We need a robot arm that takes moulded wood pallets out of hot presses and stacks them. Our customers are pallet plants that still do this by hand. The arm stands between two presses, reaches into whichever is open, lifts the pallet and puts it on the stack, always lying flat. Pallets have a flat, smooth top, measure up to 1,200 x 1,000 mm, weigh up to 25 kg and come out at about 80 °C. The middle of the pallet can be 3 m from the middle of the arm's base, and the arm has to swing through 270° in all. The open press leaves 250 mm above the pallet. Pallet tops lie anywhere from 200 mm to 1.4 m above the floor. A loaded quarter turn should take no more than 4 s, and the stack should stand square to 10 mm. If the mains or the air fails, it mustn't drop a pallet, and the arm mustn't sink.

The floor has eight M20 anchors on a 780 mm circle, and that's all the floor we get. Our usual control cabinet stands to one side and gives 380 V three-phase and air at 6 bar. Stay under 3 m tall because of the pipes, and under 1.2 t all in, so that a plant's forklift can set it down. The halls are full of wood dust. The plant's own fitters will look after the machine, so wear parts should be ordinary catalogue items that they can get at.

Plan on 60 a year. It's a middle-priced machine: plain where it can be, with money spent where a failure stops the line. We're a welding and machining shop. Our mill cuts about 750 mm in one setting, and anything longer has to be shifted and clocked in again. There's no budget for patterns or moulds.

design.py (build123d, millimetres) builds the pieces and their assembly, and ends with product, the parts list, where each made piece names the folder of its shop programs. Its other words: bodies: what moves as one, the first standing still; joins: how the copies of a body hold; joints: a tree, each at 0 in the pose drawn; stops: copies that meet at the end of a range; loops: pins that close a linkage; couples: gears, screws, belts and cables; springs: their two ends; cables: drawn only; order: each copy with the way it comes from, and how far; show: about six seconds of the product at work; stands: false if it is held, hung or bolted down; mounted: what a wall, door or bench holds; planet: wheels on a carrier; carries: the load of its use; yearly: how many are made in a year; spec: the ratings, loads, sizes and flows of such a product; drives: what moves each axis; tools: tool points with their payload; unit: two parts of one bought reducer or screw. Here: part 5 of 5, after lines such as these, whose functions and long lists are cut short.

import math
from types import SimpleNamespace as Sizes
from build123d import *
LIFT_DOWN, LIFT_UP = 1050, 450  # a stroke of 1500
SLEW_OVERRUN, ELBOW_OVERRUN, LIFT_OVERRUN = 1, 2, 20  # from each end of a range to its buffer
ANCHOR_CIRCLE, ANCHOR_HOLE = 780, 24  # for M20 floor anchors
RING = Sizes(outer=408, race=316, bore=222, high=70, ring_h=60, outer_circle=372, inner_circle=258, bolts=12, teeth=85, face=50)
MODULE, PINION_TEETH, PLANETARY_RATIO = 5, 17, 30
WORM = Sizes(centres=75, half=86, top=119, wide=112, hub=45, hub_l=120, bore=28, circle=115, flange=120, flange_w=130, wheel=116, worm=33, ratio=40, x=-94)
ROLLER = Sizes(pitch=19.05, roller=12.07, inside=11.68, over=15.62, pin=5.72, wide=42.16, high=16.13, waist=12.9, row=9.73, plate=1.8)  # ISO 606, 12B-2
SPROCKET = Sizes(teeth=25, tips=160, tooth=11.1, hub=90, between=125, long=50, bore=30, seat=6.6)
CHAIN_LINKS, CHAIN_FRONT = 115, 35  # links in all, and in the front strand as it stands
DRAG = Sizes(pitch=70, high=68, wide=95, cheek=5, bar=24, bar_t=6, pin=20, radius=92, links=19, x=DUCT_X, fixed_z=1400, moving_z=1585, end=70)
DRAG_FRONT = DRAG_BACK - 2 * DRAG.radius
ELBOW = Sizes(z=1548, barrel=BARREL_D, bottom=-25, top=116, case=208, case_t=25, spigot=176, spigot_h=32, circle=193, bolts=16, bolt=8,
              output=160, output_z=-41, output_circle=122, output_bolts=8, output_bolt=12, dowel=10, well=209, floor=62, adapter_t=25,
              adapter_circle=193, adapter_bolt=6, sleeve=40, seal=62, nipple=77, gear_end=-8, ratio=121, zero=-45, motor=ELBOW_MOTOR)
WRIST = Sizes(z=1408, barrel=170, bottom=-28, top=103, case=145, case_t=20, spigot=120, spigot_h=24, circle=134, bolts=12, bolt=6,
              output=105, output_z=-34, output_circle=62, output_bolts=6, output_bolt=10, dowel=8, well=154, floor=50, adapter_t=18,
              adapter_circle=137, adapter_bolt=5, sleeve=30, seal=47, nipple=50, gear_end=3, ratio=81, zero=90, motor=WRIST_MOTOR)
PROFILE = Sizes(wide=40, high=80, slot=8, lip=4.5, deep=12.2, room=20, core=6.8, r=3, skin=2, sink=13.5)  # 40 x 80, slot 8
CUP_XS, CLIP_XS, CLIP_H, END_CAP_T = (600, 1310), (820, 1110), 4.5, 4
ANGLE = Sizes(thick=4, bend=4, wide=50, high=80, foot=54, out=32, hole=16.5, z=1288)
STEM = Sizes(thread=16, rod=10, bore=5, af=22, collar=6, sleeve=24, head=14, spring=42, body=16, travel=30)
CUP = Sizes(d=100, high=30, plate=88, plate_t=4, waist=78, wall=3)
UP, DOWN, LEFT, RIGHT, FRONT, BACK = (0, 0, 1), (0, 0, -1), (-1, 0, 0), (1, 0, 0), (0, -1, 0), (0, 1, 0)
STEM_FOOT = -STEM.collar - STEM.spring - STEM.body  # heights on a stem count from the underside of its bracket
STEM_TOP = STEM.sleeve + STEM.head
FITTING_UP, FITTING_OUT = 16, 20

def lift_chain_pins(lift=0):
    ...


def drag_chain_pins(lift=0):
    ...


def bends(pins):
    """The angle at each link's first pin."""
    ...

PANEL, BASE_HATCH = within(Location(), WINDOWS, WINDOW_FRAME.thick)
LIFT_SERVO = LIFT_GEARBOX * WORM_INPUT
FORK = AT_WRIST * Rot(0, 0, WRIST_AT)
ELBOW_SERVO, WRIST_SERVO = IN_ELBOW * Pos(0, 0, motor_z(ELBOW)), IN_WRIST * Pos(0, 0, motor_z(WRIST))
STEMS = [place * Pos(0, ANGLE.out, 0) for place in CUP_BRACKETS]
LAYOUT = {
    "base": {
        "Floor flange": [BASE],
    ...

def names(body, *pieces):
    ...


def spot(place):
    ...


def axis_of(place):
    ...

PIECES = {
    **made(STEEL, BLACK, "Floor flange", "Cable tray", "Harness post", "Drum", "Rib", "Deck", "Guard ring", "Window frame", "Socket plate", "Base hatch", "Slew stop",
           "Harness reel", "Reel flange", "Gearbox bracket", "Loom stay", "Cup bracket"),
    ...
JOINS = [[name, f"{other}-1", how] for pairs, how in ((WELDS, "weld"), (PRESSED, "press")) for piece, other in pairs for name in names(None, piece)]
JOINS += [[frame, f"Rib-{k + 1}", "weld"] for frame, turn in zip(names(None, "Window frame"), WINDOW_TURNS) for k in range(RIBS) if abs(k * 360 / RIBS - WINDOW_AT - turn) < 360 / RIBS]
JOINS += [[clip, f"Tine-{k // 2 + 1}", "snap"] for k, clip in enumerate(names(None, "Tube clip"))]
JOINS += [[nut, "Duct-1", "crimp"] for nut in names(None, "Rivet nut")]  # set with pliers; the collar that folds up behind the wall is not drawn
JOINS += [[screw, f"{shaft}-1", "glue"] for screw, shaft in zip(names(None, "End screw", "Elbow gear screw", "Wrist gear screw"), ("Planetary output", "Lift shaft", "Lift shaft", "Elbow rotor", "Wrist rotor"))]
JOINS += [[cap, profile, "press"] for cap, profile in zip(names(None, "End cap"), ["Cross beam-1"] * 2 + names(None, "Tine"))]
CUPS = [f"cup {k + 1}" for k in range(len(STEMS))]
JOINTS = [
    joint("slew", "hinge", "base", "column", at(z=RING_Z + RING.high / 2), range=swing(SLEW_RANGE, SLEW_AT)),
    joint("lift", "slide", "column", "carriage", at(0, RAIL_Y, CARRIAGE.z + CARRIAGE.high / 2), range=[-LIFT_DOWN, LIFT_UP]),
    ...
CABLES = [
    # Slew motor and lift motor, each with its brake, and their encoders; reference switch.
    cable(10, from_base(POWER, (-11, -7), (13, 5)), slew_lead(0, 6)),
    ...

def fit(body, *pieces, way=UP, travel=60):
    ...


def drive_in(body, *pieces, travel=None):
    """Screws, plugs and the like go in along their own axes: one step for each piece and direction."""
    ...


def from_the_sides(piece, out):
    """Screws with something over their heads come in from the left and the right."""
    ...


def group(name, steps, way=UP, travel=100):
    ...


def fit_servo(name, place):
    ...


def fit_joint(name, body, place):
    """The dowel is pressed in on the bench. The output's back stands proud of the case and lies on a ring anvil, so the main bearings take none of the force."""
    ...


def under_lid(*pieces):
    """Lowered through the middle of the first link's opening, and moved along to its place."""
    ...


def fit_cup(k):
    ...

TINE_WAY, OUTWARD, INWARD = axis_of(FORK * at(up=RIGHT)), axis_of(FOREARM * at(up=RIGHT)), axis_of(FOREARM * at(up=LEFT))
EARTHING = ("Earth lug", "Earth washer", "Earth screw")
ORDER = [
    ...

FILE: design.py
    # The front anchor's nuts are locked before the carriage goes on: behind it there is no room for spanners.
    *group("first link", [fit(None, "Arm bottom"), fit(None, "Post doubler"),
                          fit(None, "Arm side", way=LEFT), fit(None, "Arm far side", way=RIGHT), fit(None, "Arm top", travel=150), fit(None, "Lid frame"),
                          fit(None, "Carriage plate", way=BACK), fit(None, "Elbow barrel", way=FRONT), fit(None, "Lift dog", way=RIGHT, travel=80),
                          fit(None, "Chain lug", "Chain hanger", way=BACK), *drive_in(None, "Lug screw", "Hanger screw", travel=45), *drive_in(None, "Hose gland"),
                          fit(None, "Front anchor", travel=100), *[fit("carriage", piece, way=DOWN, travel=70) for piece in ("Load cell", "Anchor nut", "Lock nut")]], FRONT, 250),
    *from_the_sides("Block screw", [0, -35, 0]),
    fit(None, "Bearing riser"),
    *group("lift drive", [fit(None, "Lift shaft"), fit(None, "Wheel key", "Sprocket key"), fit(None, "Worm housing", "Worm wheel", "Worm", way=LEFT, travel=140),
                          fit(None, "Gearbox bracket", way=RIGHT, travel=180), *drive_in(None, "Worm housing screw"),
                          *[fit(None, *pieces, way=RIGHT, travel=160) for pieces in (["Sprocket"], ["Shaft spacer"], ["Pillow housing", "Pillow inner ring"])],
                          *drive_in("lift shaft", "End washer", "End screw")]),
    *drive_in(None, "Bracket screw", "Pillow washer", "Pillow screw"), *fit_servo("Lift", LIFT_SERVO), *drive_in(None, "Angled plug"),
    # Both chains come ready joined and are led in as one length; the roller chain's first and last links are connecting links with spring clips
    *[{"put": names(f"chain {k + 1}"), "in_place": "threaded"} for k in range(CHAIN_LINKS)],
    fit(None, "Drag fixed end", way=LEFT, travel=120), *drive_in(None, "Fixed end screw"), fit(None, "Drag moving end", travel=140),
    *group("stay", [fit(None, "Loom stay"), *drive_in("carriage", "Loom clamp", "Clamp screw")], LEFT), *drive_in(None, "Moving end screw"),
    *[{"put": [name], "in_place": "threaded"} for name in names(None, "Drag link")],
    *under_lid("Earth lug", "Terminal block"), *[fit("carriage", piece, travel=190) for piece in ("Earth washer", "Earth screw", "Terminal screw", "Standoff")],
    *under_lid("IO board"), fit(None, "Board screw", travel=190), *drive_in("carriage", "Gland", "Conduit fitting", travel=30),
    *group("elbow stop", [fit(None, "Stop post"), *drive_in("carriage", "Long buffer")], DOWN), *drive_in(None, "Post screw"),
    *fit_joint("Elbow", "carriage", ELBOW_SERVO),
    *group("second link", [fit(None, "Forearm tube"), fit(None, "Elbow hub", way=INWARD), fit(None, "Wrist barrel", way=OUTWARD), fit(None, "Stop lug", "Line stay", "Conduit stay"),
                           fit(None, "Elbow face O-ring")], DOWN),
    *drive_in("forearm", "Elbow output screw", "Outlet ring", "Outlet plug", travel=160), *drive_in(None, "Hub cover", "Cover screw", "Cover plug"),
    *fit_joint("Wrist", "forearm", WRIST_SERVO),
    fit(None, "Grommet", "Entry plate"), *drive_in("forearm", "Entry screw", *EARTHING, "Conduit clamp", "Line clamp", "Clamp screw"),
    fit(None, "Light base", "Green tier", "Amber tier", "Red tier"), *drive_in(None, "Tube screw"),
    *group("fork", [fit(None, "Fork neck"), fit(None, "Fork flange"), fit(None, "Fork plate", way=TINE_WAY), fit(None, "Fork brace", way=DOWN, travel=100),
                    *group("tines", [fit(None, "Cross beam"), fit(None, "Tine", way=TINE_WAY), *drive_in(None, "Tine screw", travel=70)], TINE_WAY),
                    *drive_in(None, "Beam screw", travel=60), *[step for k in range(len(STEMS)) for step in fit_cup(k)], *drive_in(None, "End cap", "Tube clip", "Tube saddle", "Saddle screw"),
                    fit(None, "Ejector", way=DOWN), *drive_in(None, "Ejector screw"), fit(None, "Valve body", "Valve coil", way=DOWN), *drive_in(None, "Valve screw"),
                    fit(None, "Wrist face O-ring")], DOWN),
    *drive_in("fork", "Wrist output screw", "Outlet ring", "Outlet plug", travel=90),
    # The turning clamp is reached through the sockets' window, the fixed one and the earth lug through the hatch.
    *drive_in("column", "Harness clamp", "Clamp screw", travel=360), *drive_in("base", "Harness clamp", "Clamp screw", *EARTHING, travel=220),
    *group("sockets", [fit(None, "Socket plate"), *drive_in("base", "Power socket", "Signal socket", "Socket screw", "Air inlet", travel=30)], axis_of(PANEL), 45),
    *drive_in(None, "Base hatch", "Panel screw", "Hatch", "Hatch screw", "Lid", "Lid screw"),
]


def chain_pose(lift):
    pose = {f"{name} {k + 1}": round(now - drawn, 2) for name, pins in (("chain", lift_chain_pins), ("drag", drag_chain_pins))
            for k, (now, drawn) in enumerate(zip(bends(pins(lift)), bends(pins())))}
    return {hinge: angle for hinge, angle in pose.items() if hinge not in ("drag 1", f"drag {DRAG.links}")}


def hoist(start, end, seconds):
    """The lift runs from start to end, counted in chain pitches, one pitch a step."""
    way = 1 if end > start else -1
    poses = [{"lift": round(k * ROLLER.pitch, 2), **chain_pose(k * ROLLER.pitch)} for k in range(start, end + way, way)]
    return [{"move": {name: value for name, value in now.items() if value != before[name]}, "seconds": round(seconds / abs(end - start), 3), "steady": True}
            for before, now in zip(poses, poses[1:])]


SHOW = [
    {"move": {"slew": -38, "elbow": 14, "wrist": 24}, "seconds": 1.2},
    *hoist(0, -4, 0.3), {"move": {cup: 15 for cup in CUPS}, "seconds": 0.2}, {"move": {cup: 0 for cup in CUPS}, "seconds": 0.2}, *hoist(-4, 0, 0.3),
    {"move": {"slew": 0, "elbow": 0, "wrist": 0}, "seconds": 1.2},
    {"move": {"slew": 115, "elbow": 45, "wrist": 70}, "seconds": 2.6},
    *hoist(0, -40, 2.6),
]

product = {
    "name": "Column swing-arm robot for taking pallets out of presses",
    "yearly": 60,
    "pieces": PIECES,
    "bodies": {body: names(body) for body in LAYOUT},
    "joins": JOINS,
    "joints": JOINTS,
    "stops": [{"joint": "lift", "at": -LIFT_DOWN - LIFT_OVERRUN, "between": ["Lift dog-1", "Buffer-1"]}, {"joint": "lift", "at": LIFT_UP + LIFT_OVERRUN, "between": ["Lift dog-1", "Buffer-2"]}],
    "loops": [{"between": [f"drag {DRAG.links}", "carriage"], "at": [DRAG.x, DRAG_FRONT, DRAG.moving_z], "axis": RIGHT}],

    "couples": [
        {"follows": "pinion", "drive": "slew", "ratio": RING.teeth / PINION_TEETH, "between": ["Pinion-1", "Slewing ring gear-1"], "planet": True},
        {"follows": "slew rotor", "drive": "pinion", "ratio": PLANETARY_RATIO, "between": ["Planetary input-1", "Planetary output-1"], "unit": True},
        # The roller chain is open: pinned to the carriage, in mesh over the sprocket, and pinned to the counterweight.
        {"follows": "lift shaft", "drive": "lift", "ratio": -360 / (SPROCKET.teeth * ROLLER.pitch), "between": ["Sprocket-1", *names(f"chain {CHAIN_FRONT + 1}")]},
        {"follows": "counterweight", "drive": "lift", "ratio": -1, "between": ["Rear anchor-1", *names(f"chain {CHAIN_LINKS}")]},
        {"follows": "lift rotor", "drive": "lift shaft", "ratio": WORM.ratio, "between": ["Worm-1", "Worm wheel-1"], "unit": True},
        {"follows": "elbow rotor", "drive": "elbow", "ratio": ELBOW.ratio, "between": ["Elbow input gear-1", "Elbow reducer output-1"], "unit": True},
        {"follows": "wrist rotor", "drive": "wrist", "ratio": WRIST.ratio, "between": ["Wrist input gear-1", "Wrist reducer output-1"], "unit": True},
    ],
    "drives": [
        {"joint": "slew", "by": ["Slew motor-1", "Slew rotor-1"], "rated": 750, "peak": 1900, "speed": 45, "brake": True},
        {"joint": "lift", "by": ["Lift motor-1", "Lift rotor-1"], "rated": 2600, "peak": 5000, "speed": 300, "brake": True},
        {"joint": "elbow", "by": ["Elbow motor-1", "Elbow rotor-1"], "rated": 380, "peak": 1100, "speed": 60, "brake": True},
        {"joint": "wrist", "by": ["Wrist motor-1", "Wrist rotor-1"], "rated": 150, "peak": 400, "speed": 90, "brake": True},
    ],
    # A pallet of up to 25 kg; with the fork that is over 50 kg at the wrist.
    "tools": [{"on": "Cross beam-1", "at": spot(FORK * Pos(sum(CUP_XS) / 2, PROFILE.wide / 2 + ANGLE.out, ANGLE.z + STEM_FOOT - CUP.plate_t - CUP.high)), "payload_kg": 25}],
    "carries": [{"on": names(None, "Cup bracket"), "newtons": 250}],
    "springs": [{"copy": f"Stem spring-{k + 1}", "from": ["fork", spot(stem * Pos(0, 0, -STEM.collar))], "to": [cup, spot(stem * Pos(0, 0, -STEM.collar - STEM.spring))]}
                for k, (cup, stem) in enumerate(zip(CUPS, STEMS))],
    # Supply rails, all from the drive cabinet (380 V three-phase, 6 kVA):
    #   power socket, 25 A: four servo drives' outputs, 380 V, peak 12 A slew, 17 A lift, 8 A elbow, 6 A wrist, each with its earth; four brakes, 24 V 1 A each;
    #     a pole of its own for the earth wires to lugs on the base, the column and both links; the screw on the drum takes the hall's bonding strap
    #   signal socket, 3 A: four encoders at 5 V 0.2 A each with their backup battery; 24 V 1 A for valves, switches and light; the load cell's 4 to 20 mA
    #   air inlet: 6 bar, from the cabinet's air unit, which has a non-return valve, a 50 l receiver and a pressure switch
    # Slew and lift motors with their brakes, their encoders and the reference switch have cables of their own to these sockets.
    # Elbow and wrist motors with their brakes: power loom to the terminal block, then a lead each. Their encoders: signal loom to the board's J1, on from J2 and J3.
    # Ejector valves, blow-off valve, vacuum switches and stack light: the controller's outputs and inputs, through J1 and the fused J4. Load cell: through J1 and J5.
    # The ejector sucks unless its valves are powered, so the grip outlasts a blown fuse or a loss of mains. If the air fails, the pallet is set down on the receiver's air.
    # The stop button is on the pedestal; its safety relay lets the four drives brake to a stand, then cuts them and drops the brakes; the vacuum stays on.
    # On a drive's fault or a loss of supply the brakes drop at once. The relay must then be reset, and each servo drive limits its motor's current and heat.
    # Pedestal and cabinet, with main switch, fuses, drives, relay and air unit, stand apart from the robot and are not drawn
    "cables": CABLES,
    "order": ORDER,
    "show": SHOW,
    "stands": False,
    "mounted": ["Floor flange-1"],
    "spec": {"grams": 935000, "size": [None, None, 2690], "mates": [["Floor flange-1", f"PCD {ANCHOR_CIRCLE}"]],
             # The 0.6 bar are below the air's pressure, not above it
             "flows": [{"of": "air", "bar": 0.6, "in": spot(STEMS[1] * Pos(0, 0, STEM_FOOT - 2)), "out": spot(STEMS[1] * Pos(3 - FITTING_OUT, 0, STEM_TOP + FITTING_UP)), "bore": 3.5}]},
}
